**Background**
A logistics operator moves pallets at night between floor stacks, conveyors and low racking in its own warehouses. It wants a driverless pallet stacker that shares aisles with people on foot. It will run the fleet itself and pay for every repair.

**Goals**
- Carry 1,400 kg at a 600 mm load centre.
- Pick up EUR pallets (EN 13698-1) from their 800 mm side. The two openings are 227.5 mm wide and 100 mm high, either side of a 145 mm block. Neighbouring pallets stand 100 mm apart.
- Set full pallets on beams 2,500 mm high, lifting at 0.1 m/s or more.
- Move 20 pallets an hour, 50 m out and 50 m back. Travel at 1.2 m/s or more when empty.
- Run three hours between charges, and recharge unattended at 24 V, 100 A docking stations.
- Make 500,000 lifts at rated load before any structural repair.
- Let the operator's fitters change the battery at floor level, without dismantling the mast or drive.

**Constraints**
- With the forks down: at most 2,400 mm high, 1,100 mm wide and 2,800 mm long.
- At most 1,200 kg with battery, for the mezzanine goods lift.
- Dry concrete floors with dips of up to 5 mm; 5 to 40 °C.
- Driverless-truck safety to ISO 3691-4. The truck must stand, fully laden at full height, on a 3.5 % side slope.
- 200 trucks a year, at a production cost of no more than €24,000 each.
- The maker is a plate-cutting and welding shop with some machining. It cuts plate up to 20 mm thick. Tooling for the whole truck may cost €80,000, and no single tool more than €10,000.

**Design reasoning**

**Where the load stands**

The pallet settles the layout. A counterbalanced truck would have its front axle at least 200 mm behind the fork heel, so 1,400 kg acts on a 0.8 m lever. With the truck's centre of mass 1 m behind that axle, balance alone takes 1,120 kg, which leaves only 80 kg under the 1,200 kg limit. Legs beside the pallet would carry the load well, but neighbouring pallets stand 100 mm apart, and an 80 mm leg would have 10 mm a side for steering error. So I put the legs under the forks, and both enter the pallet together.

Each fork is 180 mm wide, 570 over both, with its top at 90 mm. That leaves 15 mm outside and 32 inside in each opening. The fork is a downward channel, and the 60 mm high leg runs inside it. The load centre lies at x = -800 and the load rollers' rocker at x = -935, so the load stays within the wheelbase. The price is that the tips reach nearly 100 mm past a 1,200 mm pallet. That all but fills a 100 mm gap to a pallet behind; whether the operator's stacks have such gaps is still to be asked.

**Getting to 2.5 m within a 2.4 m limit**

A beam at 2,500 needs about 2,700 mm of fork height: 100 for the pallet's opening and 100 to clear. A single-stage mast would stand about 3 m tall. I nest an inner mast in the outer one and hang the carriage on two chains over its sheaves. A 1,400 mm stroke then gives 2,800 mm of lift, and the forks reach 2,890.

The chains double the force. With a carriage of about 130 kg and an inner mast about as heavy, the cylinders push ((1,400 + 130) x 2 + 130) x 9.81 = 31 kN. One central cylinder would bend the head beam with 15 kN x 274 mm = 4.1 kN m. Two cylinders, 64 mm outboard of the sheaves, bring that down to about 1 kN m. One 20 mm plate, the thickest the shop cuts, would still see about 200 MPa beside the sheave hangers' welds. The sheaves leave no room below it, so a second 20 mm plate, 58 mm wide, is welded on top. The section modulus rises from 4,700 to 17,800 mm³, and the stress falls to about 55 MPa. Two 40 mm bores have 2,513 mm², so the load needs about 125 bar, and the relief valve stands at 170. The 9 l/min pump moves the rods at just under 60 mm/s and the forks at about 115. Each 30 mm rod has a pinned buckling load of 32 kN over its free 1,594 mm, against 15.7 kN.

The payload hangs 789 mm from the chains. Over guide rollers 372 mm apart, that is 1,400 x 9.81 x 789 / 372 / 2 = 14.6 kN on each roller, rated at 45 kN static. Each chain carries 7.5 kN against 44.

**The fork heel**

Each fork brings 700 x 9.81 x 0.6 = 4.1 kN m to the carriage plate. The deck and the bars lining its sides would see about 250 MPa there, too much for 500,000 lifts. Two 15 mm heel bars pass through the plate as well and bring it to about 122 MPa. Behind the plate, a 150 x 50 x 6 box joins each pair of bars and leads the moment into the carriage cheek. The weld toes are ground, because this joint is bent at every lift.

**Leaning**

A laden stacker at full height leans on narrow support: the rollers run on a 390 mm track. If one leg could sag alone, it would lean further, so a 100 x 150 x 8 torsion tube ties the legs together. A safety switch at the foot of the mast holds travel to 0.3 m/s once the forks are above 290 mm. That costs time at the racks, which leaves the 20 pallets an hour open.

**Drive**

One steered drive wheel stands between two casters. Mounted rigidly, it would lose its grip in a dip. I hang it on parallel links under a 67 N/mm spring, fitted 60 mm short, so it starts with 4 kN, and a 5 mm dip costs 0.34 kN. The damper never locks, so the only braked wheel follows the floor with the power off.

- **Traction:** fully laden, rolling at 2 % takes 2,440 x 9.81 x 0.02 = 480 N. The 1.5 kW motor and 24:1 reducer give 108 N m, or 940 N at the 230 mm wheel. At 3,000 rpm it runs at 1.5 m/s. The reducer's taper rollers carry the wheel.
- **Steering:** turning on the spot takes roughly 0.6 x 5.4 kN x 25 mm = 81 N m. The geared servo gives 120 N m through a 20-tooth pinion on the 100-tooth slewing ring. Solid stops at 95 degrees protect the cables.

**What the shop can make for the money**

At 200 a year and €24,000 a truck, castings don't pay. The frame is mostly laser-cut S355 plate of up to 20 mm with sawn bar and tube, and the columns are rolled mast channel. Bearing seats in the drive unit are cut after welding, since welding would distort them. Most large covers are vacuum-formed or hot-bent ABS, which needs only cheap tools and asks for taper and generous radii. Only six small fittings are injection-moulded, each in a plain two-plate tool. Motors, reducer, slewing ring, power pack, damper, controllers and sensors are catalogue units, which the operator's fitters can also buy.

**People in the aisle**

A laser scanner watches ahead, a rubber edge runs round the nose and both sides, and each fork tip is a sprung shoe with 70 mm of travel. All feed a two-channel safety controller. Every stop takes torque off the drives, drops the brake, opens the pump contactor and shuts a seat valve, so the forks neither rise nor sink. A burst valve sits at each cylinder foot. Forks first, the truck keeps to 0.25 m/s. I expect it to stop in 55 mm, laden, of the 64 that a tip has left after switching. With the forks raised, though, the tips pass overhead and nothing senses a person in front of the legs. That side needs a safety scanner of its own, mounted low, before release. Its place is still to be worked out: it must see over the 80 mm legs and under the carriage plate, which hangs at 230 mm when the forks pass 290. So is what the safety controller does while the lowered carriage blocks its view.

**Cables, assembly and service**

The drive unit's leads pass through the slewing ring in a slack loop. The fork-tip cable rides over the mast beside a chain, and a sprung slider takes up the chain's stretch. Head cables come down through a 28 mm conduit. Hood, front cover and bay cover each part from the harness at one plug, and no two plugs on the interface board are alike, so leads can't be swapped.

Chassis, legs and outer mast are welded in a jig and coated. Running gear and cylinders follow. The carriage goes into the inner mast, and both are lowered into the outer. The drive unit is built on the bench and hung from below, then come hydraulics, electrics and covers. The battery slides out sideways, 92 mm above the floor, behind a door with four screws.

**Check against the brief**

The model doesn't yet include two changes named here: the fork-side scanner and the stabilising wheels.

- Payload 1,400 kg at 600 mm: designed for, with the strength figures above; to be proved by a load test.
- Pallet entry: the forks fit, 90 mm high in a 100 mm opening. Sideways they have only 15 mm to the outer blocks, so whether the truck steers that closely is to be tested.
- Beams at 2,500 mm: met, forks to 2,890 against the 2,700 needed. Under racks and conveyors the legs need more than 80 mm of free height; the operator has yet to say whether they have it.
- Lift speed: 0.115 m/s by calculation; to be tested.
- Travel speed: met, 1.5 m/s empty against 1.2, nose first with the forks low.
- 20 pallets an hour: to be tested, because of the slow travel with raised forks.
- Three hours' running: to be tested. A pallet takes about 24 Wh to lift and 13 to move, so an hour takes about 0.8 kWh with the electronics. 80 % of the 4.6 kWh battery lasts more than four hours.
- Recharging: laid out, not yet shown. Side plates on 35 mm² cable are meant for 100 A and stay dead until the truck docks. How hot they run is to be measured, and whether the 24 V stations give the battery's 29 V is to be checked.
- 500,000 rated lifts: to be tested. I estimate 650,000 at the heel weld. The head beam sees about 55 MPa beside its sheave hangers' welds: a weld that bears 100 MPa two million times bears this 2,000,000 x (100 / 55)³ = 12 million times. With one plate, at 200 MPa, it would bear only 250,000. The weld behind each suspension rib also limits everyday laden ramps to 0.37 m/s²; a safety stop brakes harder and must stay rare.
- Battery change: met in layout, with a battery 182 mm wide and 474 high in an opening 194 wide and 538 high above the slides; reaching the battery's plug by hand is to be tried.
- Size: met as drawn, at 2,147 mm high, 970 wide and 2,481 long against 2,400, 1,100 and 2,800.
- Mass: about 1,040 kg estimated, to be weighed. Even 10 % over would pass, with 50 kg left for the fork-side scanner and the stabilising wheels.
- Floor dips: the drive wheel follows them, with 10 mm of travel each way. The casters are rigid, so how far the raised truck leans with one in a dip is to be tested. A dip under one leg leans it by 5 / 390 = 1.3 %, which the stabilising wheels below must also hold.
- 5 to 40 °C: not shown. The controllers' heat behind the covers at 40 °C, with one 80 mm fan, and the lift with cold oil at 5 °C are to be tested.
- 3.5 % side slope: missed with the load off centre, and the weakest point. I estimate tipping at 0.036 g with a centred load, which is no margin, and at 0.025 g with the load 50 mm off centre, which would miss. Before release the truck needs a stabilising wheel on each side of the mast's foot, lowered before the forks pass 290 mm and proved on a tilting platform with the load off centre. Still to be worked out are how far out they stand within the 1,100 mm, what presses and locks them down over a 5 mm dip, and how the safety controller knows that they are down.
- ISO 3691-4: missed while the fork side lacks its scanner; the rest to be assessed on the first truck, above all the gaps between and beside the tips, which the lowered carriage or a pallet hides from that scanner.
- Cost and tooling: not costed. Before release, parts and hours must be priced against €24,000, and the tools against €10,000 each and €80,000 in all. Flat plate, formed covers and catalogue units serve both.

design.py (build123d, millimetres) builds the pieces and their assembly, and ends with product, the parts list, where each made piece names the folder of its shop programs. Its other words: bodies: what moves as one, the first standing still; joins: how the copies of a body hold; joints: a tree, each at 0 in the pose drawn; stops: copies that meet at the end of a range; loops: pins that close a linkage; couples: gears, screws, belts and cables; rolls: how it runs on the floor; springs: their two ends; cables: drawn only; order: each copy with the way it comes from, and how far; show: about six seconds of the product at work; along: threaded on before the wire is fixed; bends: pressed aside as the other moves; carries: the load of its use; yearly: how many are made in a year; spec: the ratings, loads, sizes and flows of such a product; drives: what moves each axis; tools: tool points with their payload; unit: two parts of one bought reducer or screw. Part 1 of 6:

FILE: design.py
"""Laser-guided fork-over pallet stacker, 1400 kg. The drive housing points to +x, the forks to -x; x = 0 is the front of the mast."""
from functools import cache
from math import acos, asin, atan2, cos, degrees, hypot, pi, radians, sin, sqrt, tan

from build123d import *


SIDES = (-1, 1)  # right (pendant and charging plates), left
UP, DOWN, FRONT, REAR, LEFT, RIGHT = (0, 0, 1), (0, 0, -1), (1, 0, 0), (-1, 0, 0), (0, 1, 0), (0, -1, 0)
CLEAR = {3: 3.4, 4: 4.5, 5: 5.5, 6: 6.6, 8: 9, 10: 11, 12: 13.5, 16: 17.5}  # ISO 273 clearance holes
PITCH = {3: 0.5, 4: 0.7, 5: 0.8, 6: 1, 8: 1.25, 10: 1.5, 12: 1.75, 14: 1.5, 16: 2}
PANEL_HOLE = 22.5  # IEC 60947-5-1 mounting hole
BOND = 0.1  # glue line


def rectangle(u0, u1, v0, v1, radius=None):
    return [(u, v, radius) if radius else (u, v) for u, v in ((u0, v0), (u1, v0), (u1, v1), (u0, v1))]


def centred(width, height, radius=None, at=(0, 0)):
    return rectangle(at[0] - width / 2, at[0] + width / 2, at[1] - height / 2, at[1] + height / 2, radius)


def ring_of(diameter, count, start=0, at=(0, 0)):
    return [(at[0] + diameter / 2 * cos(radians(start + 360 * k / count)), at[1] + diameter / 2 * sin(radians(start + 360 * k / count))) for k in range(count)]


def grid_of(du, dv, at=(0, 0)):
    return [(at[0] + a * du / 2, at[1] + b * dv / 2) for a in SIDES for b in SIDES]


# Chassis
HALF_WIDTH, CLAD_WALL, CHASSIS_Z0, CHASSIS_Z1, PLATE = 400, 4, 44, 850, 10
STEEL_HALF = HALF_WIDTH - CLAD_WALL
INNER_HALF = STEEL_HALF - PLATE
REAR_WALL_X, FRONT_WALL_X, APRON_X0, APRON_T, APRON_Z1 = 90, 300, 380, 6, 280
ROOM_X = FRONT_WALL_X + PLATE
FOOT_PLATE_X0, FOOT_PLATE_Z, HEAVY = 2, 80, 20
BUMPER_T, BUMPER_X0, EDGE_WIDTH, EDGE_Z0, EDGE_Z1 = 6, 14, 22, 16, 42
BUMPER_HALF, BUMPER_CORNER_X, BUMPER_NOSE_X, BUMPER_R, BUMPER_CROWN_R = 463, 940, 962, 290, 2500
EDGE_LIP, EDGE_GRIP = 20, 4
EDGE_SCREWS = [(x, s * y) for s in SIDES for x, y in ((60, 453), (340, 453), (620, 453), (861, 371), (945, 140))]
CHARGE_WINDOW, BATTERY_OPENING = rectangle(106, 294, 378, 536, 8), rectangle(103, 297, 76, 630, 30)
SIDE_WINDOWS, TRAY_WINDOW = [rectangle(130, 270, *z, 30) for z in ((120, 320), (595, 790))], rectangle(148, 252, -290, 350, 20)  # save weight
RELIEF_X, RELIEF_Z, RELIEF_R = (28, 84), CHASSIS_Z1 - 40, (38, 16)  # in each side plate's top edge, between rear band and rear bulkhead
BLOCK_CENTRE, BLOCK_SIZE, BLOCK_T, BLOCK_R, BLOCK_BEVEL, BLOCK_SINK = (200, 459), (362, 242), 22, 26, 16, 13
BLOCK_BOLTS, DOOR_SCREWS = [(338, 523), (62, 395)], grid_of(260, 480, (200, 355))
BLOCK_SEAMS, BLOCK_GROOVE = (28, -32), (3, 1.5)  # heights; width, depth
POWER_CONTACT, PILOT_CONTACT, CONTACT_T = (212, 42, 156), (78, 34, 28), 5  # length, width, screw pitch
POWER_CONTACTS, PILOT_CONTACTS = [(0, 61), (0, -65)], [(-67, -2), (67, -2)]
CONTACT_SCREWS = [(u + s * size[2] / 2, v) for size, spots in ((POWER_CONTACT, POWER_CONTACTS), (PILOT_CONTACT, PILOT_CONTACTS)) for u, v in spots for s in SIDES]
TERMINALS = [(s * 40, v) for s, (_, v) in zip(SIDES, POWER_CONTACTS)]
TERMINAL_D, TERMINAL_LENGTH, LUG_T, LUG_REACH, LUG_BARREL = 20, 50, 3, 45, 12  # lug to DIN 46235
BATTERY_X, BATTERY_SIZE, BATTERY_Y0, TRAY_T = 200, (182, 722, 440), -330, 4
SLIDE_LEG, SLIDE_T, SLIDE_LENGTH, SLIDE_Y, SLIDE_PLAY, SLIDE_HOLES = 40, 8, 700, 30, 1, [(y, 24) for y in (-300, 0, 300)]
DOOR_PAD, DOOR_PAD_Z = (140, 200, 10), 280
BAND_X, BAND_T, BAND_Z, GUARD_T, GUARD_Z = 18, 4, 790, 1.5, 620
BUSH_HOLE, REAR_BUSHES, FRONT_BUSHES = 50, [(100, 770), (215, 660)], [(-200, 690), (-200, 780), (348, 660)]
LEDGE_X, LEDGE_Y, LEDGE_T = 600, 150, 6

# Legs, load rollers and casters
FORK_Y, LEG_WIDTH, LEG_Z0, LEG_Z1, LEG_X0, LEG_TIP_X, CHEEK_T = 195, 110, 20, FOOT_PLATE_Z, -825, -1090, 15
ROCKER_X, ROCKER_ARM, ROCKER_T, ROCKER_R, ROLLER_D, ROLLER_WIDTH, ROLLER_HUB_D = -935, 55, 8, 20, 80, 90, 58
KEEL_Z, CHEEK_X1 = 16, -660
BRIDGE_SIZE, BRIDGE_TOP, LEG_NOSE, ROCKER_SWING = (25, 14), 75, 40, 4.2
CROSS_TIE_X, CROSS_TIE, CROSS_TIE_WALL = -68, (100, 150), 8  # a torsion tube, so that neither leg sags alone under a leaning load
CROSS_TIE_HALF = FORK_Y - LEG_WIDTH / 2 - PLATE
AXLE_D, AXLE_SEAT, ROLLER_BEARING = 20, 19.97, (20, 47, 14)  # 6204 on a k5 axle
CASTER_X, CASTER_Y, CASTER_Z, CASTER_D, CASTER_WIDTH, CASTER_TRAIL, CASTER_BOLTS = 685, 282, 165, 115, 55, 30, grid_of(80, 60)

# Mast
COLUMN_DEPTH, COLUMN_WIDTH, COLUMN_WALL, COLUMN_Z0, COLUMN_Z1, INNER_Y = 130, 45, 15, 35, 1905, 352
MAST_X, INNER_EDGE = -COLUMN_DEPTH / 2, INNER_Y - COLUMN_WIDTH
STROKE, GUIDE_Z, GUIDE_ROLLER, GUIDE_HUB, STUB_SPIGOT = 1400, (88, 460), (55, 99.4, 28), 20, (16, 5)  # the roller has 0.6 of play in its bare track
SIDE_ROLLER, SIDE_PLAY, SIDE_HOUSING, SIDE_FIT, SIDE_GRIP, SIDE_SCREWS = (10, 20, 24), 0.2, (44, 22), 0.1, 13, [(0, s * 16) for s in SIDES]
SIDE_SHIM = 2  # packed from 0.5 to 3.5 to give the play at the welded mast's narrowest place
SIDE_ROLLER_Z = HALF_WIDTH - COLUMN_WALL - INNER_Y - SIDE_PLAY - SIDE_ROLLER[1] / 2
CATCH_X, CATCH_Y, CATCH_T, CATCH_GAP, CATCH_SCREWS = -31, 285, 12, 7, [(30, 0), (68, 0)]
TAKE_UP, ANCHOR_THREAD, THIN_NUT = 30, 96, 8  # at each end of a chain
ANCHOR_Z = HEAVY + THIN_NUT + TAKE_UP
LOWER_TIE_Z, HEAD_Z, HEAD_X0, HEAD_X1 = (90, 180), 1862, 15, 85
CROSSHEAD_CAP, HEAD_TOP = (58, 640), HEAD_Z + 2 * HEAVY  # the cap ends short of the rod screws, and leaves a land for its weld all round
TIE_Z0, TIE_Z1, TIE_X, TIE_HALF, TIE_T, TIE_R = 1600, 1880, 121, 398, 6, 54
SHELF_GAP, SHELF_TOE_Y = 4, 360  # the anchor shelf clears the inner columns, and butts on the outer ones from here outward
LIFTING_EYE, EAR_X = rectangle(14, 50, 1845, 1889, 3), 64
CYLINDER_X, CYLINDER_Y, CYLINDER_D, BORE_D, ROD_D = 52, 338, 50, 40, 30
FOOT_Z, FOOT_HEIGHT, FOOT_SPIGOT, PORT_Z, SPOT_FACE = FOOT_PLATE_Z + HEAVY, 50, (20, 8), 30, (24, 3.5)
PORT_R = CYLINDER_D / 2 - SPOT_FACE[1]
TUBE_MOUTH, ROD_CHAMFER, CYLINDER_FLOAT = (43, 5), (0.5, 2), 3  # lead-ins for seal and wiper; the tube's top follows the mast
PISTON_Z, PISTON_LENGTH, ROD_SEAT, GLAND_SPIGOT, GLAND_FLANGE, COLLAR_D, COLLAR_HEIGHT, COLLAR_LIP = 160, 50, 10, 40, 18, 74, 24, 6
COLLAR_PITCH, TUBE_THREAD = 1.5, 22  # the collar is screwed on with threadlocker, so that no weld pulls the honed bore in
LEAK_D, LEAK_Z, LEAK_THREAD, UNION_LENGTH = 4, 6, (5, 4.2, 8), 16
GLAND_Z, GLAND_BOLTS = PISTON_Z + PISTON_LENGTH + STROKE + GLAND_SPIGOT, ring_of(62, 4, 45)
TUBE_Z0, TUBE_Z1, ROD_Z0 = FOOT_Z + FOOT_HEIGHT, GLAND_Z - COLLAR_LIP, PISTON_Z + PISTON_LENGTH - ROD_SEAT
SEAL_SEAT, SEAL_D, PISTON_GROOVE, WIPER, BREATHER_D, BREATHER_R = (30, 10, 18), 41.4, (28.6, 8.4, 10), (38, 7), 4, 16.5  # groove to DIN 471
CHAIN_Y, CHAIN_D, SHEAVE_X, SHEAVE_Z, SHEAVE_R, SHEAVE_WIDTH, SHEAVE_D = 274, 12, 42, 1800, 53, 54, 114  # the crosshead close above keeps the chain in its groove
CHAIN_GROOVE = 21  # between the sheave's flanges, to ISO 4347 for leaf chain LH0844
SHEAVE_BEARING, HANGER_T, SHEAVE_SHIM, SHEAVE_PLAY, TRAIL_Y, TRAIL_D = (25, 62, 17), 12, 2, 1, 255.5, 7  # 6305
SHEAVE_Y0, SHEAVE_GRIP = CHAIN_Y - SHEAVE_WIDTH / 2, SHEAVE_WIDTH + 2 * (SHEAVE_SHIM + SHEAVE_PLAY + HANGER_T)
HANGER_Y = [CHAIN_Y + s * (SHEAVE_GRIP - HANGER_T) / 2 for s in SIDES]
CONDUIT_AT, CONDUIT_D, CONDUIT_Z0, CONDUIT_Z1 = (62, 215), 28, 775, 1636
WIRE_AT, LIMIT_X, LOWER_LIMIT_Y, UPPER_LIMIT_Y, TEE_X = (8, 240), 32, -150, 160, CYLINDER_X
CREEP_LIFT, SWITCH_Y, SWITCH_GAP = 100, -200, 2.5  # the lower tie leaves the mast switch with the forks 290 high

# Carriage and forks, for EUR pallets to EN 13698-1
HEEL_X, HEEL_HALF, CARRIAGE_T, CARRIAGE_HALF, CARRIAGE_TOP, LUG_Z = -200, 334, 15, 304, 495, 225
CLAMP_BORE, CLAMP_GRIP, TIE_CLAMP = (10.5, 13.5), 19, (241.5, 1720)  # DIN 3015-1 size 1
TRAIL_X, SLIDER, SLIDER_ROD_D, SLIDER_BORE, TAKE_IN, PAY_OUT = -42, (40, 36, 20), 10, 10.4, 20, 44  # the cable's lower clamp follows the chain's stretch, wear and take-up
TENSIONER_SPRING = dict(wire=1.3, outer=15, active_coils=20, free_length=126, fitted_length=84)  # 24 N, and 12 to 49 over the travel
SLIDER_AT = (TRAIL_X - CLAMP_BORE[1], TRAIL_Y - CLAMP_BORE[0], LUG_Z + HEAVY + TAKE_IN + SLIDER[1] / 2)
SLIDER_RODS = [(SLIDER_AT[0] - SLIDER[2] / 2, SLIDER_AT[1] - s * CLAMP_BORE[0]) for s in SIDES]
SLIDER_ROD_LENGTHS = [TAKE_IN + SLIDER[1] + room for room in (TENSIONER_SPRING["fitted_length"], PAY_OUT)]
FORK_WIDTH, FORK_TOP, FORK_DEPTH, FORK_T, FORK_KNEE_X, FORK_END_X, FORK_END_WIDTH = 180, 90, 60, 5, -1150, -1420, 124
FORK_Z0, DECK_Z, FORK_WINDOW = FORK_TOP - FORK_DEPTH, FORK_TOP - FORK_T, rectangle(-1060, -815, -60, 60, 6)
FORK_BEND, KNEE_SLIT, FORK_INSIDE = 8, 2, FORK_WIDTH / 2 - FORK_T
BAR_T, BAR_HEIGHT, BAR_END_X = 10, 44, -1335
HEEL_T, HEEL_END_X, HEEL_FRONT_X, HEEL_R = 15, -645, -125, 12
HEEL_Y = FORK_INSIDE - BAR_T - HEEL_T / 2
HEEL_BOX, HEEL_BOX_WALL, HEEL_BOX_Z, WELD_LAND = (50, 150), 6, 100, 10  # shares a fork's moment between its heel bars and leads it into the cheek
HEEL_BOX_TOP, HEEL_BOX_HALF, BOX_END_Y = HEEL_BOX_Z + HEEL_BOX[1], HEEL_Y - HEEL_T / 2, FORK_Y + HEEL_Y + HEEL_T / 2
BOX_END_LENGTH = CARRIAGE_HALF + WELD_LAND - BOX_END_Y
TIP_X, TIP_HALF, TIP_T, TIP_Z0, TIP_Z1, TIP_TRAVEL = -1500, 52, 3, 29, 81, 70
TIP_BLOCK_X, TIP_BLOCK, TIP_SCREWS = -1457, (40, 45), [(-1487, 66), (-1467, 66)]
GUIDE_X, GUIDE_BLOCK, TIP_RODS, EYE_Z, TIP_STOP = -1347, (88, 90, 50), [(s * 29, 49) for s in SIDES], 70, (22, 72)
TIP_BUSH, FEELER_SIZE, FEELER_GAP, FEELER_SCREWS = (10, 14, 2), (30, 24, 12), 2, [(s * 9, 51) for s in SIDES]
GUIDE_X1, TIP_SEAT_X = GUIDE_X + GUIDE_BLOCK[0], GUIDE_X - TIP_BUSH[2]
TIP_ROD_LENGTH = GUIDE_X1 + TIP_BUSH[2] - TIP_BLOCK_X
TIP_SPRING = dict(wire=1.3, outer=15, active_coils=19, free_length=126, fitted_length=TIP_SEAT_X - TIP_BLOCK_X)
FLAP_PIVOT, FLAP_LEAN, FLAP_SWING, FLAP_WIDTH, FLAP_LENGTH, FLAP_TAIL, FLAP_T = (-208, 0, 250), 29, 32.8, 190, 175, 19.5, 5
FLAP_SCREWS, FLAP_BACK, SPLITTER_AT = [(s * 60, 288) for s in SIDES], 4, (0, 380)
VANE_R, VANE_WIDTH, VANE_T, VANE_GAP, VANE_SLOT = 130, 24, 5, 2, rectangle(-8, 8, 103, 139, 3)
SENSOR_ANGLE, FLAP_SWITCH, SENSOR_REACH, TAB_T = 17, 15, 17, 8  # the vane covers the sensor from 15 degrees of swing to the stop
PALLET_SENSOR = (FLAP_PIVOT[0] + VANE_R * sin(radians(SENSOR_ANGLE)), VANE_T / 2 + VANE_GAP + SENSOR_REACH, FLAP_PIVOT[2] - VANE_R * cos(radians(SENSOR_ANGLE)))
MAST_SWITCH = (SWITCH_GAP + SENSOR_REACH, SWITCH_Y, LOWER_TIE_Z[0] + CREEP_LIFT)

DRIVE_X, WHEEL_D, WHEEL_WIDTH, RIM_D, RIM_BORE, WEB_T, HUB_PILOT = 538, 230, 75, 180, 160, 12, 40
AXLE_Z, WHEEL_STUDS, TRACTION_RATIO = WHEEL_D / 2, ring_of(70, 5, 90), 24
CARRIER_Y, REDUCER_PILOT, REDUCER_BOLTS, MOTOR_BOLTS = 43, 90, ring_of(130, 6), grid_of(130, 130)
MOTOR_LENGTH, BRAKE_LENGTH, BRAKE_BOLTS, ENCODER_BOLTS = 110, 30, ring_of(92, 3, 90), ring_of(60, 2, 90)
TURNTABLE_Z, RING_BORE, RING_RACE, RING_HEIGHT, RING_STEP = 240, 170, 230, 38, 6
RING_SPIGOT, RING_SINK, RING_FIT, TURNTABLE_TOP = 286, 2, 0.06, TURNTABLE_Z + HEAVY  # each ring sits in a pilot that is milled after welding
RING_Z = TURNTABLE_TOP - RING_SINK
SEAT_Z = RING_Z + RING_HEIGHT + RING_STEP - RING_SINK
TURNTABLE_PILOT, SEAT_PILOT = (RING_BORE - 2, RING_RACE + RING_FIT), (RING_BORE - 2, RING_SPIGOT + RING_FIT)
INNER_BOLTS, OUTER_BOLTS, SEAT_D, SEAT_BORE = ring_of(200, 8), ring_of(260, 8, 22.5), 310, 112
STEERING_LOCK, STOP_PIN, STOP_PIN_R, SEAT_CLAMPS = 95, (20, 80), 64, [(-115, -120), (-115, 120), (-70, 0)]
STOP_PIN_SEAT = 19.97  # reamed under size, so that the m6 pin is always tight
ZERO_AT, TARGET_RISE = INNER_BOLTS[0], 4  # one screw head stands proud as the zero sensor's target
MODULE, RING_TEETH, PINION_TEETH, TOOTH_WIDTH, BACKLASH = 3, 100, 20, 26, 0.2
PINION_AT = (0, -MODULE * (RING_TEETH + PINION_TEETH) / 2)
ANGLE_PLACE = Rot(0, 0, -8 * 360 / RING_TEETH) * Pos(*PINION_AT)  # the steering encoder reads the ring eight teeth from the motor
ANGLE_NECK, ANGLE_FLANGE, ANGLE_SCREWS, ENCODER_FLAT = 20, 4, [(s * 26, 0) for s in SIDES], 6
PINION_Z, PINION_WIDTH, PINION_BORE, KEY, GEARHEAD_PILOT, GEARHEAD_BOLTS = TURNTABLE_TOP + 5, 26, 16, 5, 40, ring_of(58, 4, 45)  # key to DIN 6885
MOTOR_WAYS, DRIVE_WAYS, DRIVE_WAY_D, GUSSET_X = [(u, 72) for u in (-19, 0, 19)], [(-64, 16), (-64, -16), (30, -68), (-30, -68)], 14, 46
PIVOT_X, LINK_LENGTH, PIVOT_Z, RIB_Y, RIB_T, LINK_T, LINK_R, LINK_BUSH = 345, 100, (410, 590), 92, 15, 20, 28, (28, 36, 4)
LINK_BAR, LINK_BAR_X, LINK_GAP, LINK_SHIM, SLEEVE_LENGTH = (30, 40), 390, 2, 1.5, 26.5  # shims are picked to leave 0.5 a side
LINK_Y = RIB_Y + LINK_GAP + LINK_BUSH[2]
DAMPER_X, DAMPER_Z, EYE_HEIGHT, EYE_WIDTH, SUSPENSION_TRAVEL = 452, (355, 655), 35, 24, 10
CLEVIS_GAP = EYE_WIDTH + 1  # between the welded lugs; the lock nuts are only run up snug, so that the eyes swivel
DAMPER_SPRING = dict(wire=12, outer=80, active_coils=10, free_length=260, fitted_length=200)  # 67 N/mm; never locked, it keeps 4.1 to 5.4 kN on the wheel
SEAT_TOP, TOWER_Z, SEAT_RECESS = SEAT_Z + HEAVY, DAMPER_Z[1] + EYE_HEIGHT, (44.5, 2)

PACK_X, PACK_AT, PACK_BOLTS, PAD_T, PLUG_AT = ROOM_X + 2, (200, 740), [(s * 44, 0) for s in SIDES], 2.5, (0, 700)
TANK, PACK_COILS, LEAK_PORTS = (200, 120, 300), [(-38, 0), (4, 0)], [(72, -55), (88, -55)]  # the stroke takes 3.5 of its 5.6 l; lowering valve, seat valve
PLUG_SIZE, PLUG_PITCH, SPLITTER_SIZE, SPLITTER_PITCH = (90, 80, 34), (0, 66), (150, 54, 26), (136, 0)
SUBFRAME_Y, SUBFRAME_T, PANEL_X, PANEL_T, PANEL_Z = 270, 5, 650, 5, (560, 1000)
FACE_X = PANEL_X + PANEL_T
SUBFRAME_BOLTS, PANEL_SCREWS = [(296, z) for z in (585, 700, 815)], [(244, z) for z in (580, 780, 980)]
BUFFER_AT, BUFFER_SIZE = (213, 246), (16, 8)
UNITS = {  # place on the electrical plate, size, screw pitch
    "traction drive": ((-155, 675), (140, 180, 70), (120, 166)),
    "steering drive": ((-30, 675), (80, 160, 45), (0, 146)),
    "fuse holder": ((135, 760), (160, 40, 36), (146, 0)),
    "converter": ((-195, 880), (64, 140, 40), (0, 126)),
    "computer": ((-85, 880), (140, 140, 56), (120, 126)),
}
CONTACTORS, CONTACTOR_SIZE, CONTACTOR_PITCH = [(55, 650), (125, 650), (195, 650)], (56, 110, 62), (0, 96)  # main, pump, charge
PUMP_DRIVE = ((130, 880), (120, 150, 60), (100, 136))  # on the back of the plate
RAIL_AT, RAIL_LENGTH, SAFETY_Y, RADIO_Y = (48, 880), 110, 30, 83  # IEC 60715 rail 35 x 7.5
BOARD_AT, BOARD_SIZE, BOARD_T, BOARD_HOLES, STANDOFF = (170, 885), (100, 110), 1.6, grid_of(90, 100), 12
POLE_PITCH, BOARD_PLUG_RIM, BOARD_PLUG_H = 3, (3.6, 1.4), 17.6  # Micro-Fit 3.0, mated
BOARD_HOUSINGS = {  # piece, rows, poles in a row: no two are alike, so that each lead mates with its own header only
    "lamps": ("Board plug 1x5", 1, 5), "buttons": ("Board plug 1x4", 1, 4), "signals": ("Board plug", 2, 4), "mast": ("Board plug 1x6", 1, 6),
    "supply": ("Board plug 2x2", 2, 2), "bus": ("Board plug 2x6", 2, 6), "coils": ("Board plug 2x3", 2, 3), "carriage": ("Board plug 2x5", 2, 5),
}
BOARD_PLUGS = {name: (20 * (k % 4) - 30, 42 - 84 * (k // 4)) for k, name in enumerate(BOARD_HOUSINGS)}
MOTOR_GLANDS, LEAD_GLANDS, GLAND_LOBE = [(y, 526) for y in (-174, -149, -124)], [(y, 526) for y in (-74, -10, -40, 21)], (-192, 40, 500)
COVER_PLUG, DESK_PLUG, COVER_PLUG_AT, BAY_PLUG_AT, DESK_PLUG_AT = (60, 30, 22), (60, 150, 32), (200, 960), (-60, 1130), (190, -20)
KEEPER_SCREWS, FAN_AT, FAN_PITCH = [(2, 955), (2, 988)], (60, 1020), 71.5

# Cladding
NOSE_X, SKIRT_R, SKIRT_Z0, SKIRT_Z1, SKIRT_END_Y, SKIRT_PULL, BEVEL, BEVEL_R = 812, 140, 46, 288, 247, 19, 26, 10
FLANK_TOP, FLANK_KNEE = (392, 857, 30), (442, SKIRT_Z1, 62)  # x, z, radius
FLANK_LEAN = (FLANK_KNEE[0] - FLANK_TOP[0]) / (FLANK_TOP[1] - FLANK_KNEE[1])
SEAM_X, SEAM_Z, SEAM = 375, 393, 2
NOTCH_X, NOTCH_Y, NOTCH_Z = 590, 290, 95
NOSE_HALF, NOSE_Z0, NOSE_Z1, NOSE_T = 236, 120, 303, 8
APRON_X = NOSE_X - CLAD_WALL
POD_X, POD_DEPTH, POD_HALF, POD_TIP_HALF, POD_TOP, POD_TIP_TOP, POD_R = APRON_X + NOSE_T, 124, 176, 116, 338, 296, 22
SLOT_Z, SLOT_HEIGHT, SLOT_HALF = 184, 68, 160
NOSE_SCREWS, SCANNER_Z, SCANNER_BOLTS, NOSE_WAYS = [(s * 90, SLOT_Z) for s in SIDES], 66, grid_of(70, 60, (0, 115)), [(0, 115), (0, 252)]
PUCK_X, PUCK_Z, PUCK_D, PUCK_FOOT = 896, 324, 120, 62
PUCK_SCREWS, PUCK_GRIP = [(0, s * 20) for s in SIDES], 4

# Covers
COVER_HALF, COVER_X0, COVER_X1, COVER_R, COVER_Z0, COVER_WALL = 372, 400, 800, 130, 270, 4
HOOD_SLOPE, HOOD_DEPTH, HOOD_WALL, HOOD_EDGE_R, HOOD_REAR_R = 24.5, 83, 4, 14, 34
HOOD = Location((380, 0, 1313), (0, HOOD_SLOPE, 0))  # x runs down the panel, z = 0 is the hood's crown
HOOD_CROWN, HOOD_RIM = (-18, 394, 316, 50), (-34, 501, COVER_HALF + 1, 134)  # rear, front, half width, front radius
TRAY_RIM, TRAY_FLANGE, TRAY_LAP, TRAY_WALL, DESK_SLOPE, LAMP_SLOPE = (-2, 384, 303, 42), 12, 7, 3, 15, 56
TRAY = HOOD * Pos(0, 0, 1.5 * BOND) * Rot(180, 0, 0)  # the tray is formed upside down
DESK = Location((458, 0, 1213), (0, DESK_SLOPE, 0))  # the tray's floor; the lamp wall rises from its origin
LAMP_WALL = Location(DESK.position, (0, LAMP_SLOPE, 0))
LAMPS = [(-70, 85 * (1.5 - k)) for k in range(4)]
BUTTONS, SELECTORS, SOCKET_AT = [(140, -158), (140, -208), (205, -208)], [(75, -158), (75, -208), (205, -158)], (125, -256)
DISPLAY_AT, DISPLAY_TILT, SPEAKER_AT = (110, 0), 9, (105, 195)
DISPLAY = Location((DISPLAY_AT[0], 0, 24), (0, DISPLAY_TILT, 0))
GRILLE = [(SPEAKER_AT[0] + 18 * (i - 2.5), SPEAKER_AT[1] + 18 * (j - 2.5)) for i in range(6) for j in range(6)]
SPEAKER_FRAME, FRAME_T = (140, 102), 2
SOUNDER_PITCH = 128
SOUNDER_SCREWS = ring_of(SOUNDER_PITCH, 3, 0, SPEAKER_AT)
TRAY_HOLES = [(LAMP_WALL, PANEL_HOLE, LAMPS), (DESK, PANEL_HOLE, [*BUTTONS, *SELECTORS, SOCKET_AT, DISPLAY_AT]), (DESK, 7, GRILLE),
              (DESK, CLEAR[4], SOUNDER_SCREWS)]
LENS_X0, LENS_Y0, LENS_WALL, LENS_HEIGHT, LENS_GAP = 522, 122, 1.5, 64, 1
LED_X, LED_DROP = 582, 34
LENS_ROWS = [(1, -2, 1.1), (14, 8, 1.1), (39, 14, 0.95), (62, -1, 1.05)]  # below the hood's rim, proud of the cover, level width of the sloping wall in walls
WALL, DRAFT, BLEND, RIM_LAND, CUP_R, CUP_LIP = 3, 1.5, 1.5, 2, 10, 7  # moulded fittings
HANDLE_Z, HANDLE_HALF, HANDLE_DEPTH, LOCK_Z = (948, 1028), (92, 134), 24, 1007
GRIP_AT, GRIP_SIZE, GRIP_DEPTH, VENT_AT = (570, 793), (120, 44), 25, (570, 670)
POST_AT, POST_D, POST_LENGTH = (570, 730), 16, COVER_HALF - COVER_WALL - SUBFRAME_Y - 1
HOOK_T, HOOK_Y, HOOK_GUIDE, COVER_LIFT = 12, -33, 12, 100  # the cover slides out of its hooks, is lifted over the nose and comes away forward
HOLSTER_AT, HOLSTER_SIZE, HOLSTER_SCREWS = (463, 1115), (84, 110, 79), [(463, 1060), (463, 1095)]
BAY_T, BAY_R, BAY_X0, BAY_X1 = 2, 70, 2, COVER_X0 - SEAM
BAY_RISE, HOOD_LEAN = 2, 90 - HOOD_SLOPE - degrees(atan2(HOOD_CROWN[0] - HOOD_RIM[0], HOOD_DEPTH))
BAY = Location((0, 0, 1268), (0, -BAY_RISE, 0))  # the crown of the bay cover rises toward the hood
HOOD_SWING, HINGE_Y, HINGE_LENGTH, KNUCKLE, LEAF, HINGE_SCREWS, STRIP_T = 85, 195, 100, 10, (30, 3), [(19, s * 32) for s in SIDES], 5
HOOD_BACK = Plane(Location((HOOD * Pos(HOOD_CROWN[0], 0, 0)).position, (0, -HOOD_LEAN, 0))).offset(KNUCKLE / 2)
HOOD_PIVOT = Plane(BAY).offset(KNUCKLE / 2).intersect(Axis(HOOD_BACK.origin, HOOD_BACK.x_dir))
BAY_LEAVES, HOOD_LEAVES = ([Pos(HOOD_PIVOT) * Pos(0, s * HINGE_Y) * turn * Pos(0, 0, -KNUCKLE / 2) for s in SIDES] for turn in (Rot(0, -BAY_RISE, 180), Rot(0, -HOOD_LEAN, 0)))
BAY_SEAM = [(0, 393), (17, 354), (34, 317), (48, 322), (62, 326), (76, 328), (90, 330)]  # degrees round the shoulder, length
BAY_SCREWS, STOP_X, STOP_LEAN = [(y, 830) for y in (-220, 0, 130)], 112, 18
REAR_PANEL, REAR_PANEL_T, REAR_PANEL_LAP = centred(400, 220, 6, (0, 1010)), 1.5, 22
REAR_PANEL_X, REAR_PANEL_SCREWS = REAR_WALL_X - BAY_T - REAR_PANEL_T, [(y, z) for y in (-189, 0, 189) for z in (911, 1109)]
HATCH_OPENING, HATCH_PIVOT, HATCH_SWING = [(22, 957, 3), (303, 957, 36), (303, 1184, 36), (22, 1184, 3)], (25, -COVER_HALF - 0.5, 1070), 132.5
PULL_AT, PULL_SIZE, PULL_DEPTH, POCKET_AT, POCKET_SIZE, POCKET_DEPTH = (258, 1069), (30, 84), 16, (200, 1040), (170, 150), 36

# Head
CAP_WALL, CAP_X0, CAP_BULGE, CAP_RISE = 3, 100, 25, (1700, 1778)
CAP_SCREWS, BRACKET_SCREWS = [(s * 215, 1675) for s in SIDES], grid_of(360, 44, (0, 1836))
COWL_HALF, COWL_WALL, COWL_X0, COWL_TOP, COWL_KNEE_Z, COWL_LEAN = 251, 4, 105, 2003, 1892, 19
COWL_PATH = [(127, 1657), (171, 1657, 4), (173, 1730, 110), (205, 1797, 34), (318, 1822, 26), (336, 1905, 150), (322, COWL_TOP, 6), (COWL_X0, COWL_TOP)]
SILL_HALF, SILL_T, BRACKET_T, BRACKET_BUSH = 266, 20, 6, (130, 1935)
LIDAR_X, PEDESTAL_T, LIDAR_BOLTS, ANTENNAS = 252, 12, ring_of(100, 3), [(222, s * 165) for s in SIDES]
PEDESTAL_SCREWS = [(166, 0), (295, -78), (295, 78)]
LIDAR_CROWN = (125, (0.1, 0.15, 1))  # height and lean of the turning head's slanted top


def outline(points, plane=Plane.XY):
    """A closed sketch through (u, v) corners; a third number rounds that corner."""
    with BuildSketch() as sketch:
        with BuildLine():
            Polyline(*[p[:2] for p in points], close=True)
        make_face()
        for u, v, radius in [p for p in points if len(p) == 3]:
            fillet(sketch.vertices().sort_by_distance((u, v, 0))[0], radius)
    face = sketch.face()
    return plane * (face if face.normal_at().Z > 0 else -face)


def mirrored(points):
    """The corners of a symmetric outline from those of its right half."""
    return [*points, *[(-p[0], *p[1:]) for p in reversed(points)]]


def facing(point, way):
    """A place whose z axis points that way; its x axis lies along the vehicle where it can."""
    return Plane(point, x_dir=LEFT if abs(way[0]) == 1 else FRONT, z_dir=way).location


def pad(points, start, end, plane=Plane.XY, mode=Mode.ADD):
    """Extrudes an outline between two heights above a plane."""
    extrude(outline(points, plane.offset(start)), end - start, dir=plane.z_dir, mode=mode)


def pocket(points, start, end, plane=Plane.XY):
    pad(points, start, end, plane, Mode.SUBTRACT)


def drafted(points, start, end, mode=Mode.ADD, angle=DRAFT):
    """Extrudes an outline that narrows on its way from one height to another."""
    extrude(outline(points, Plane.XY.offset(start)), end - start, taper=angle, mode=mode)


def boss(diameter, start, end, at=((0, 0),), plane=Plane.XY, mode=Mode.ADD):
    with Locations(*[plane.location * Pos(u, v, (start + end) / 2) for u, v in at]):
        Cylinder(diameter / 2, abs(end - start), mode=mode)


def holes(diameter, start, end, at=((0, 0),), plane=Plane.XY):
    boss(diameter, start, end, at, plane, Mode.SUBTRACT)


def turned(profile, mode=Mode.ADD):
    """Revolves (radius, z) corners about z."""
    revolve(outline(profile, Plane.XZ), Axis.Z, mode=mode)


def strip(path, thickness, radius):
    """The section of a bent sheet that lies to the left of a path; radius is the inside one, unless a corner names its own."""
    ways = [(Vector(b[:2]) - Vector(a[:2])).normalized() for a, b in zip(path, path[1:])]
    near, far = [], []
    for point, a, b in zip(path, [ways[0], *ways], [*ways, ways[-1]]):
        other = Vector(point[:2]) + Vector(-a.Y - b.Y, a.X + b.X) * (thickness / (1 + a.dot(b)))
        turn, inside = a.cross(b).Z, point[2] if len(point) == 3 else radius
        near.append((*point[:2], inside + thickness * (turn > 0)) if turn else point[:2])
        far.append((other.X, other.Y, inside + thickness * (turn < 0)) if turn else (other.X, other.Y))
    return near + far[::-1]


def flange(start, end, normal, thickness, radius, height):
    """A square flange on the edge from start to end of a sheet's outer face; it folds toward normal, and the sheet lies to the left."""
    along = Vector(end) - Vector(start)
    out = along.normalized().cross(Vector(normal))
    reach = radius + thickness
    with BuildSketch() as section:
        with BuildLine():
            RadiusArc((0, 0), (reach, reach), -reach)
            Polyline((reach, reach), (reach, height), (radius, height), (radius, reach))
            RadiusArc((radius, reach), (0, thickness), radius)
            Line((0, thickness), (0, 0))
        make_face()
    extrude(Plane(start, x_dir=out, z_dir=-along) * section.face(), along.length, dir=along.normalized())


def grown(points, distance):
    """An anticlockwise outline moved outward by a distance, with its radii."""
    moved = []
    for before, point, after in zip([points[-1], *points], points, [*points[1:], points[0]]):
        a, b = (Vector(point[:2]) - Vector(before[:2])).normalized(), (Vector(after[:2]) - Vector(point[:2])).normalized()
        spot = Vector(point[:2]) + Vector(a.Y + b.Y, -a.X - b.X) * (distance / (1 + a.dot(b)))
        moved.append((spot.X, spot.Y, *[r + (distance if a.cross(b).Z > 0 else -distance) for r in point[2:]]))
    return moved


def tapped(size, depth, at=((0, 0),), plane=Plane.XY):
    """Blind threads below a plane, with the core hole three pitches deeper."""
    holes(size, -depth, 0, at, plane)
    holes(round(size - PITCH[size] + 0.01, 1), -depth - 3 * PITCH[size], 0, at, plane)


def drilled(diameter, depth, place):
    """A blind hole below a place, with the drill's point."""
    holes(diameter, -depth, 0, plane=Plane(place))
    with Locations(place * Pos(0, 0, -depth)):
        Cone(0, diameter / 2, 0.3 * diameter, align=(Align.CENTER, Align.CENTER, Align.MAX), mode=Mode.SUBTRACT)


def square_trim(stations):
    """Cuts a curved sheet square to its face along (point, normal, way to the scrap) stations."""
    sections = [Face(Wire.make_polygon([Vector(p) + Vector(n) * a + Vector(away) * b for a, b in ((-10, 0), (10, 0), (10, 400), (-10, 400))])) for p, n, away in stations]
    loft(sections, ruled=True, mode=Mode.SUBTRACT)


def hexagon(flats):
    return ring_of(flats / cos(pi / 6), 6)


def sleeve(bore, outside, length):
    with BuildPart() as part:
        boss(outside, 0, length)
        holes(bore, 0, length)
    return part.part


def gear_outline(teeth):
    """A 20 degree involute gear with a tooth on +x."""
    pitch = MODULE * teeth / 2
    base, root, tip = pitch * cos(radians(20)), pitch - 1.25 * MODULE, pitch + MODULE

    def half_tooth(radius):
        pressure = acos(min(1, base / radius))
        return (pi * MODULE / 2 - BACKLASH) / (2 * pitch) + tan(radians(20)) - radians(20) - tan(pressure) + pressure

    def spot(radius, k, side):
        angle = 2 * pi * k / teeth + side * half_tooth(radius)
        return radius * cos(angle), radius * sin(angle)

    start, edges = max(base, root), []
    for k in range(teeth):
        for side in SIDES:
            edges.append(Edge.make_three_point_arc(*[spot(r, k, side) for r in (start, pitch, tip)]))
            edges += [Edge.make_line(spot(root, k, side), spot(start, k, side))] if start > root else []
        edges += [Edge.make_line(spot(tip, k, -1), spot(tip, k, 1)), Edge.make_line(spot(root, k, 1), spot(root, k + 1, -1))]
    return Face(Wire(edges))


# Vacuum-formed covers. Each *_form is the outer body or, inset by one wall, the forming tool; z is the pull.

def hand(shape, side):
    """The right-hand shape, or its mirror image for the left."""
    return shape if side < 0 else shape.mirror(Plane.YZ)


def flank_plane(side):
    return Plane((0, side * HALF_WIDTH, 0), x_dir=(-side, 0, 0), z_dir=(0, side, 0))


def corner_plane(side, pull=SKIRT_PULL):
    """Faces a front corner, so many degrees forward of the flank."""
    c, s = cos(radians(pull)), sin(radians(pull))
    return Plane((0, 0, 0), x_dir=(-side * c, s, 0), z_dir=(s, side * c, 0))


def across(x, y):
    """Where a point of a front corner lies, seen along the skirt's pull."""
    return x * cos(radians(SKIRT_PULL)) - y * sin(radians(SKIRT_PULL))


def bevelled(edge, inset, depth):
    with BuildPart() as body:
        loft([outline(grown(edge, z - inset * sqrt(2)), Plane.XY.offset(-z)) for z in (inset, depth)], ruled=True)
        fillet(body.faces().sort_by(Axis.Z)[-1].edges(), BEVEL_R - inset)
    return body.part


def flank_form(inset):
    foot = FLANK_KNEE[0] + FLANK_LEAN * FLANK_KNEE[1]
    return bevelled([(-30, 0, 30), (foot, 0, 30), FLANK_TOP, (-30, FLANK_TOP[1], 30)], inset, BEVEL + 10 + inset)


def flank_trim():
    return [(1, SKIRT_Z0), (SEAM_X - SEAM, SKIRT_Z0), (SEAM_X - SEAM, SEAM_Z, 6), (475, SEAM_Z), (475, 895), (1, 895)]


def flank(side):
    with BuildPart() as part:
        add(flank_form(0))
        add(flank_form(CLAD_WALL), mode=Mode.SUBTRACT)
        pad(flank_trim(), -BEVEL, 1, mode=Mode.INTERSECT)
        if side < 0:
            pocket(CHARGE_WINDOW, -10, 1)
            holes(CLEAR[10], -10, 1, BLOCK_BOLTS)
        else:
            pocket(grown(BATTERY_OPENING, 1), -10, 1)
            holes(CLEAR[8], -10, 1, DOOR_SCREWS)
    return hand(part.part, side)


def make_right_flank():
    return flank(-1)


def make_left_flank():
    return flank(1)


@cache
def skirt_form(inset):
    plan = [(SEAM_X - 90, -HALF_WIDTH), (NOSE_X, -HALF_WIDTH, SKIRT_R), (NOSE_X, 40), (SEAM_X - 90, 40)]
    shoulder, rise = SKIRT_Z1 - inset * (sqrt(2) - 1), BEVEL + 12
    knee = [(SEAM_X - 60, 100, 20), (620, 100, 20), (620, SKIRT_Z1 - 0.2, 20), (FLANK_KNEE[0], SKIRT_Z1 - 0.2, FLANK_KNEE[2]),
            (FLANK_KNEE[0] - FLANK_LEAN * 200, SKIRT_Z1 + 200, 20), (SEAM_X - 60, SKIRT_Z1 + 200, 20)]
    with BuildPart() as body:
        loft([outline(grown(plan, -d), Plane.XY.offset(z)) for d, z in ((inset, -20 - inset), (inset, shoulder), (inset + rise, shoulder + rise), (inset + rise, 560))], ruled=True)
        fillet(body.edges().filter_by_position(Axis.Z, shoulder - 0.1, shoulder + 0.1), BEVEL_R - inset)
        add(flank_plane(-1) * bevelled(knee, inset, rise + inset + 2))
    return corner_plane(-1).to_local_coords(body.part)


def skirt_trim():
    edge, top, low = HALF_WIDTH - BEVEL, SKIRT_Z1 + BEVEL - 4.5, SEAM_Z - SEAM
    knee = across(FLANK_KNEE[0] + BEVEL - 3, edge + 3)
    return [(across(SEAM_X + 1, HALF_WIDTH), SKIRT_Z0), (across(NOTCH_X - 30, HALF_WIDTH), SKIRT_Z0), (across(NOTCH_X, HALF_WIDTH), NOTCH_Z, 8),
            (across(NOSE_X, NOTCH_Y), NOTCH_Z, 8), (across(NOSE_X, NOTCH_Y - 6), SKIRT_Z0), (across(NOSE_X, SKIRT_END_Y), SKIRT_Z0),
            (across(NOSE_X, SKIRT_END_Y), SKIRT_Z1 + 2), (across(NOSE_X - 60, 340), top - 6), (across(COVER_X1 - COVER_R, edge), top), (knee, top, 32), (knee - FLANK_LEAN * (low - SKIRT_Z1), low), (across(SEAM_X + 1, HALF_WIDTH), low, 4)]


@cache
def skirt():
    with BuildPart() as part:
        add(skirt_form(0))
        add(skirt_form(CLAD_WALL), mode=Mode.SUBTRACT)
        pad(skirt_trim(), corner_plane(-1).to_local_coords(Vector(NOSE_X, -SKIRT_END_Y - 0.2)).Z, 900, mode=Mode.INTERSECT)
    return part.solids().sort_by(Axis.Z)[-1]


def make_right_skirt():
    return skirt()


def make_left_skirt():
    return hand(skirt(), 1)


def pod_form(inset):
    lean, slope = (POD_HALF - POD_TIP_HALF) / POD_DEPTH, (POD_TOP - POD_TIP_TOP) / POD_DEPTH
    with BuildPart() as body:
        sections = []
        for z in (-20 - inset, POD_DEPTH - inset):
            half, top = POD_HALF - lean * z - inset * hypot(1, lean), POD_TOP - slope * z - inset * hypot(1, slope)
            sections.append(outline(rectangle(-half, half, inset + z / 10, top), Plane.XY.offset(z)))
        loft(sections, ruled=True)
        fillet(body.edges().filter_by_position(Axis.Z, 0, POD_DEPTH), POD_R - inset)
    return body.part


def pod_slot():
    return rectangle(-SLOT_HALF, SLOT_HALF, SLOT_Z - SLOT_HEIGHT / 2, SLOT_Z + SLOT_HEIGHT / 2, 20)


def make_scanner_pod():
    with BuildPart() as part:
        add(pod_form(0))
        add(pod_form(CLAD_WALL), mode=Mode.SUBTRACT)
        pad(rectangle(-200, 200, SKIRT_Z0, 400), 0, POD_DEPTH + 1, mode=Mode.INTERSECT)
        pocket(pod_slot(), 0, POD_DEPTH + 1)
        slope = (POD_TOP - POD_TIP_TOP) / POD_DEPTH
        roof = Plane((0, POD_TOP - slope * (PUCK_X - POD_X), PUCK_X - POD_X), x_dir=(1, 0, 0), z_dir=(0, 1, slope))
        holes(16, -CLAD_WALL - 1, 1, plane=roof)
        holes(10, -CLAD_WALL - 1, 1, [(y, 0) for _, y in PUCK_SCREWS], roof)
    return part.part


def hood_section(z, inset):
    rear, front, half, radius = (a + (a - b) * z / HOOD_DEPTH for a, b in zip(HOOD_CROWN, HOOD_RIM))
    a, b, c = (inset * hypot(1, (p - q) / HOOD_DEPTH) for p, q in zip(HOOD_CROWN[:3], HOOD_RIM))
    return outline([(rear + a, c - half, HOOD_REAR_R - inset), (front - b, c - half, radius - c), (front - b, half - c, radius - c), (rear + a, half - c, HOOD_REAR_R - inset)], Plane.XY.offset(z))


def hood_form(inset):
    with BuildPart() as body:
        loft([hood_section(z, inset) for z in (-HOOD_DEPTH - 10 - inset, -inset)], ruled=True)
        fillet(body.faces().sort_by(Axis.Z)[-1].edges(), HOOD_EDGE_R - inset)
    return body.part


def tray_rim(distance):
    rear, front, half, radius = TRAY_RIM
    return grown(rectangle(rear, front, -half, half, radius), distance)


def make_hood():
    with BuildPart() as part:
        add(hood_form(0))
        add(hood_form(HOOD_WALL), mode=Mode.SUBTRACT)
        split(bisect_by=Plane.XY.offset(-HOOD_DEPTH))
        pocket(tray_rim(-TRAY_LAP), -10, 1)
        for leaf in HOOD_LEAVES:
            holes(CLEAR[5], -HOOD_WALL - 1, 1, HINGE_SCREWS, Plane(HOOD.inverse() * leaf))
    return part.part


def tray_plane(place):
    return Plane(TRAY.inverse() * place)


def tray_form(wall):
    """The hollow of the control panel, grown by a wall."""
    rear, front, half, _ = TRAY_RIM
    side, end = half - TRAY_FLANGE, front - TRAY_FLANGE
    with BuildPart() as body:
        pad(rectangle(rear - 60, front + 60, -half - 60, half + 60), -30 + wall, 100)
        for plane in (tray_plane(DESK), tray_plane(LAMP_WALL), Plane((end, 0, -TRAY_WALL), z_dir=(-1, 0, -0.4)),
                      *[Plane((0, s * side, -TRAY_WALL), z_dir=(0, -s, -0.25)) for s in SIDES]):
            split(bisect_by=plane.offset(-wall))
        fillet([e for e in body.edges() if e.bounding_box().min.Z < -20 < e.bounding_box().max.Z], 28 + wall)
        fillet(body.faces().sort_by(Axis.Z)[-1].edges(), 8 + wall)
    return body.part


def make_panel_tray():
    with BuildPart() as part:
        add(tray_form(TRAY_WALL))
        split(bisect_by=Plane.XY.offset(-1))
        pad(tray_rim(0), -TRAY_WALL, 0)
        add(tray_form(0), mode=Mode.SUBTRACT)
        for place, diameter, spots in TRAY_HOLES:
            holes(diameter, -TRAY_WALL - 1, 1, spots, tray_plane(place))
    return part.part


def on_hood_plane(points, drop):
    """A plan outline carried straight up to a plane that lies a distance under the hood's rim."""
    with BuildPart() as prism:
        pad(points, 700, 1500)
        split(bisect_by=Plane(HOOD).offset(-HOOD_DEPTH - drop), keep=Keep.BOTTOM)
    return prism.faces().sort_by(Axis.Z)[-1]

def cover_corner(proud, x0, y0):
    return [(x0, -COVER_HALF - proud), (COVER_X1 + proud, -COVER_HALF - proud, COVER_R + proud), (COVER_X1 + proud, -y0), (x0, -y0)]


def lens_place(side):
    return HOOD * Pos(0, 0, -HOOD_DEPTH) * corner_plane(side, 45).location


def lens_end(drop):
    """How far from the middle the lens meets the lock handle's slanted side, at a depth under the hood's rim."""
    (low, high), (narrow, wide) = HANDLE_Z, HANDLE_HALF
    return narrow + (wide - narrow) * (rim_height(COVER_X1) - drop / cos(radians(HOOD_SLOPE)) - low) / (high - low) + LENS_GAP


def lens_trim():
    def seen(x, y, drop):
        return (lens_place(-1).inverse() * Pos(x, -y, rim_height(x) - drop / cos(radians(HOOD_SLOPE)))).position.X

    top, bottom, rear = 2, 2 + LENS_HEIGHT, seen(LENS_X0, COVER_HALF, LENS_HEIGHT / 2)
    return [(rear, -bottom), *[(seen(COVER_X1, lens_end(drop), drop), -drop) for drop in (bottom, top)], (rear, -top)]


@cache
def lens_form(inset):
    wall = BOND + LENS_WALL - inset
    sections = []
    for drop, proud, width in LENS_ROWS:
        out, sunk = proud + width * wall, 1.1 * wall - 8
        run, end = 2 * (out - sunk), lens_end(drop) - 22
        sections.append(on_hood_plane([(LENS_X0 - 10, -COVER_HALF - sunk), *cover_corner(out, LENS_X0 - 10 + run, end + run)[:3], (COVER_X1 + sunk, -end)], drop))
    with BuildPart() as body:
        loft(sections, ruled=True)
        extrude(on_hood_plane(cover_corner(wall, LENS_X0 - 80, 20), -20 - inset), 130 + 4 * inset, dir=DOWN)
    return Plane(lens_place(-1)).to_local_coords(body.part)


@cache
def lens():
    with BuildPart() as part:
        add(lens_form(0))
        add(lens_form(LENS_WALL), mode=Mode.SUBTRACT)
        pad(lens_trim(), 0, 900, mode=Mode.INTERSECT)
    return part.part


def make_right_lens():
    return lens()


def make_left_lens():
    return hand(lens(), 1)


def mast_cover_form(inset):
    front, half = TIE_X + CAP_WALL - inset, TIE_HALF + CAP_WALL + 1 - inset
    lift = inset * tan(atan2(CAP_BULGE, CAP_RISE[1] - CAP_RISE[0]) / 2)
    with BuildPart() as body:
        pad([(TIE_Z0 - 20 - inset, 0), (TIE_Z1 + 20 + inset, 0), (TIE_Z1 + 20 + inset, front + CAP_BULGE), (CAP_RISE[1] + lift, front + CAP_BULGE, 80 - inset),
             (CAP_RISE[0] + lift, front, 80 + inset), (TIE_Z0 - 20 - inset, front)], -half, half, Plane.YZ)
        fillet([e for e in body.edges() if abs(e.center().X) > half - 1 and e.center().Z > front - 1], TIE_R + CAP_WALL - inset)
    return body.part


def make_mast_cover():
    with BuildPart() as part:
        add(mast_cover_form(0))
        add(mast_cover_form(CAP_WALL), mode=Mode.SUBTRACT)
        pad(rectangle(-420, 420, TIE_Z0, TIE_Z1), CAP_X0, 200, mode=Mode.INTERSECT)
        holes(CLEAR[6], TIE_X - 1, TIE_X + 5, CAP_SCREWS)
    return part.part


def rim_height(x):
    """The height of the hood's lower edge."""
    return HOOD.position.Z - HOOD_DEPTH / cos(radians(HOOD_SLOPE)) - (x - HOOD.position.X) * tan(radians(HOOD_SLOPE))


# Bent covers and their fittings

def make_front_cover():
    corner_x, corner_y = COVER_X1 - COVER_R, COVER_HALF - COVER_R
    right = [((COVER_X0 - 10, -COVER_HALF), (0, -1))]
    right += [((corner_x + COVER_R * sin(radians(a)), -corner_y - COVER_R * cos(radians(a))), (sin(radians(a)), -cos(radians(a)))) for a in range(0, 91, 15)]
    rim = [*right, *[((x, -y), (nx, -ny)) for (x, y), (nx, ny) in reversed(right)]]
    with BuildPart() as part:
        pad(strip([(COVER_X0, -COVER_HALF), (COVER_X1, -COVER_HALF), (COVER_X1, COVER_HALF), (COVER_X0, COVER_HALF)], COVER_WALL, COVER_R - COVER_WALL), COVER_Z0, 1260)
        square_trim([((x, y, rim_height(x) - 0.6), (*normal, 0), UP) for (x, y), normal in rim])
        pocket(grown(centred(*GRIP_SIZE, CUP_R, GRIP_AT), 0.3), -HALF_WIDTH, HALF_WIDTH, Plane.XZ)
        for k in range(-2, 3):
            pocket(centred(66, 5, 2, (VENT_AT[0], VENT_AT[1] + 12 * k)), -HALF_WIDTH, 0, Plane.XZ)
        holes(CLEAR[4], 0, HALF_WIDTH, HOLSTER_SCREWS, Plane.XZ)
        holes(7, -HALF_WIDTH, HALF_WIDTH, [(LED_X, rim_height(LED_X) - LED_DROP)], Plane.XZ)
        holes(PANEL_HOLE, corner_x, COVER_X1, [(0, LOCK_Z)], Plane.YZ)
    return part.part


def shoulder(side, angle, x):
    """A place on the bay cover's rounded edge, so many degrees up from the side wall."""
    return BAY * Pos(x, side * (COVER_HALF - BAY_R), -BAY_R) * Rot(side * (angle - 90), 0, 0) * Pos(0, 0, BAY_R)


def make_bay_cover():
    def station(side, angle, x):
        return shoulder(side, angle, x).position, Plane(shoulder(side, angle, x)).z_dir, Plane(BAY).x_dir

    with BuildPart() as part:
        pad(strip([(COVER_HALF, -500), (COVER_HALF, 0), (-COVER_HALF, 0), (-COVER_HALF, -500)], BAY_T, BAY_R - BAY_T), -30, 420, Plane(BAY * Plane.YZ.location))
        pad(rectangle(BAY_X0, BAY_X1, CHASSIS_Z1, 1300), -HALF_WIDTH, HALF_WIDTH, Plane.XZ, Mode.INTERSECT)
        ends = [((BAY_X1 + 10, s * COVER_HALF, rim_height(BAY_X1 + 10) - 1), (0, s, 0), Plane(BAY).x_dir) for s in SIDES]
        square_trim([ends[0], *[station(s, a, x) for s in SIDES for a, x in BAY_SEAM[::-s]], ends[1]])
        for s in SIDES:
            pocket([(0, -BAY_R), (s * (COVER_HALF - BAY_R), -BAY_R), (s * (COVER_HALF - BAY_R + 92), 40 - BAY_R), (s * HALF_WIDTH, 20), (0, 20)],
                   -40, REAR_WALL_X - BAY_T - 1, Plane(BAY * Plane.YZ.location))  # clears the cylinders
            holes(PANEL_HOLE, -6, 1, plane=Plane(shoulder(s, 90 - STOP_LEAN, STOP_X)))
        for leaf in BAY_LEAVES:
            holes(CLEAR[5], -BAY_T - 1, 1, HINGE_SCREWS, Plane(leaf))
        pocket(HATCH_OPENING, 0, HALF_WIDTH, Plane.XZ)
        pocket(grown(centred(*POCKET_SIZE, CUP_R, POCKET_AT), 0.3), -HALF_WIDTH, 0, Plane.XZ)
    return part.part


def make_bay_back():
    half, top = COVER_HALF - BAY_T - 0.1, (BAY * Pos(REAR_WALL_X - BAY_T, 0, -BAY_T)).position.Z - 0.1
    with BuildPart() as part:
        pad(mirrored([(half, CHASSIS_Z1 - 40), (half, top, BAY_R - BAY_T)]), 0, BAY_T, Plane.YZ)
        holes(CLEAR[6], 0, BAY_T, BAY_SCREWS, Plane.YZ)
        pocket([(u, v, 6) for u, v, _ in grown(REAR_PANEL, -REAR_PANEL_LAP)], 0, BAY_T, Plane.YZ)
        holes(4, 0, BAY_T, REAR_PANEL_SCREWS, Plane.YZ)
    return part.part


def make_rear_panel():
    with BuildPart() as part:
        pad(REAR_PANEL, 0, REAR_PANEL_T)
        holes(CLEAR[4], 0, REAR_PANEL_T, REAR_PANEL_SCREWS + grid_of(FAN_PITCH, FAN_PITCH, FAN_AT))
        holes(10, 0, REAR_PANEL_T, ring_of(66, 15, 0, FAN_AT) + ring_of(40, 9, 0, FAN_AT))
    return part.part


def make_hatch():
    with BuildPart() as part:
        pad([(max(u, HATCH_PIVOT[0] + 3), v, r) for u, v, r in grown(HATCH_OPENING, -1.5)], -BAY_T, 0)
        pocket(grown(centred(*PULL_SIZE, CUP_R, PULL_AT), 0.3), -BAY_T, 0)
    return part.part


def make_hatch_stop():
    with BuildPart() as part:
        pad(centred(30, 80, 4), -BAY_T, 0)
    return part.part


def hinge_half(length, knuckle, leaf, moving):
    """One leaf of a hinge about z; the moving one has the middle knuckle, the fixed one the pin."""
    with BuildPart() as part:
        pad(leaf, -length / 2, length / 2)
        for z0, z1 in [(-length / 2, -length / 4 + 0.2), (length / 4 - 0.2, length / 2)] if moving else [(-length / 4, length / 4)]:
            holes(knuckle + 0.6, z0, z1)
        for z0, z1 in [(-length / 4 + 0.2, length / 4 - 0.2)] if moving else [(-length / 2, -length / 4), (length / 4, length / 2)]:
            boss(knuckle, z0, z1)
        boss(knuckle / 2 + 0.1 * moving, -length / 2, length / 2, mode=Mode.SUBTRACT if moving else Mode.ADD)
    return part.part


def make_hatch_hinge(moving):
    way = 1 if moving else -1
    return hinge_half(200, 5, [(way * u, v) for u, v in ((1.2, 1.2), (2.2, 0.8), (2.9, 2.5), (19, 2.5), (19, 4), (2, 4))], moving)


def make_hood_hinge(moving):
    """The fixed leaf has a heel that the open hood stands against."""
    (width, thickness), back = LEAF, -KNUCKLE / 2
    opened = Rot(0, 0, 180 + BAY_RISE - HOOD_LEAN - HOOD_SWING)
    with BuildPart() as part:
        add(hinge_half(HINGE_LENGTH, KNUCKLE - 1, rectangle(1, width, back, back + thickness), moving))
        if not moving:
            pad([(10, back), (22, back), *[tuple((opened * Pos(u, -back - thickness)).position)[:2] for u in (24, 12)]], -12, 12)
        holes(CLEAR[5], 0, KNUCKLE, HINGE_SCREWS, Plane.XZ)
    return part.part


def make_hinge_strip():
    with BuildPart() as part:
        pad(centred(16, HINGE_LENGTH + 40, 3, (HINGE_SCREWS[0][0], 0)), -STRIP_T, 0)
        holes(5, -STRIP_T, 0, HINGE_SCREWS)
    return part.part


def make_hood_hook():
    """Hangs from the hood's front wall; its toe lies under the second end of the lock's tongue."""
    top, root = [(HOOD * Pos(hood_section(z, HOOD_WALL).bounding_box().max.X, 0, z)).position for z in (-15, -60)]
    toe = LOCK_Z - 11
    with BuildPart() as part:
        pad([(top.X, top.Z), (732, 1085, 20), (747, toe + 55, 10), (747, toe, 2), (732, toe), (732, toe - 13, 3), (760, toe - 13, 6), (760, 1035, 20), (root.X, root.Z)], -HOOK_T / 2, HOOK_T / 2, Plane.XZ)
    return part.part


def cup_form(size, depth):
    """The outside of a moulded cup that is sunk into a cover, with its lip above z = 0."""
    with BuildPart() as body:
        pad(grown(centred(*size, CUP_R), CUP_LIP), 0, WALL)
        drafted(centred(*size, CUP_R), 0, -depth)
        fillet(body.edges().group_by(Axis.Z)[0], WALL + BLEND)
    return body.part


def cup(size, depth, hole=None):
    with BuildPart() as part:
        add(cup_form(size, depth))
        drafted(grown(centred(*size, CUP_R), -WALL), WALL, WALL - depth, Mode.SUBTRACT)
        fillet(part.edges(Select.LAST).group_by(Axis.Z)[0], BLEND)
        if hole:
            holes(hole, -depth, 0)
    return part.part


def make_hatch_pull():
    return cup(PULL_SIZE, PULL_DEPTH)


def make_side_grip():
    return cup(GRIP_SIZE, GRIP_DEPTH)


def make_service_pocket():
    return cup(POCKET_SIZE, POCKET_DEPTH, PANEL_HOLE)


def make_cover_post():
    with BuildPart() as part:
        boss(POST_D, 0, POST_LENGTH)
        tapped(6, 14, plane=-Plane.XY)
    return part.part


def make_cover_hook():
    """Drops over a post as the front cover is lowered on to its ledges."""
    half = POST_D / 2 + 0.3
    with BuildPart() as part:
        pad(mirrored([(half, half + 2, 7), (half, -HOOK_GUIDE), (half + 8, -2 * HOOK_GUIDE), (32, -2 * HOOK_GUIDE, 3), (32, 28, 6)]), 0, HOOK_T)
    return part.part


def make_stop_saddle():
    with BuildPart() as part:
        pad(centred(44, 48, 5), -8, 3)
        holes(2 * BAY_R + BOND, -30, 30, [(0, -BAY_R)], Plane.YZ)
        holes(PANEL_HOLE, -8, 3)
    return part.part
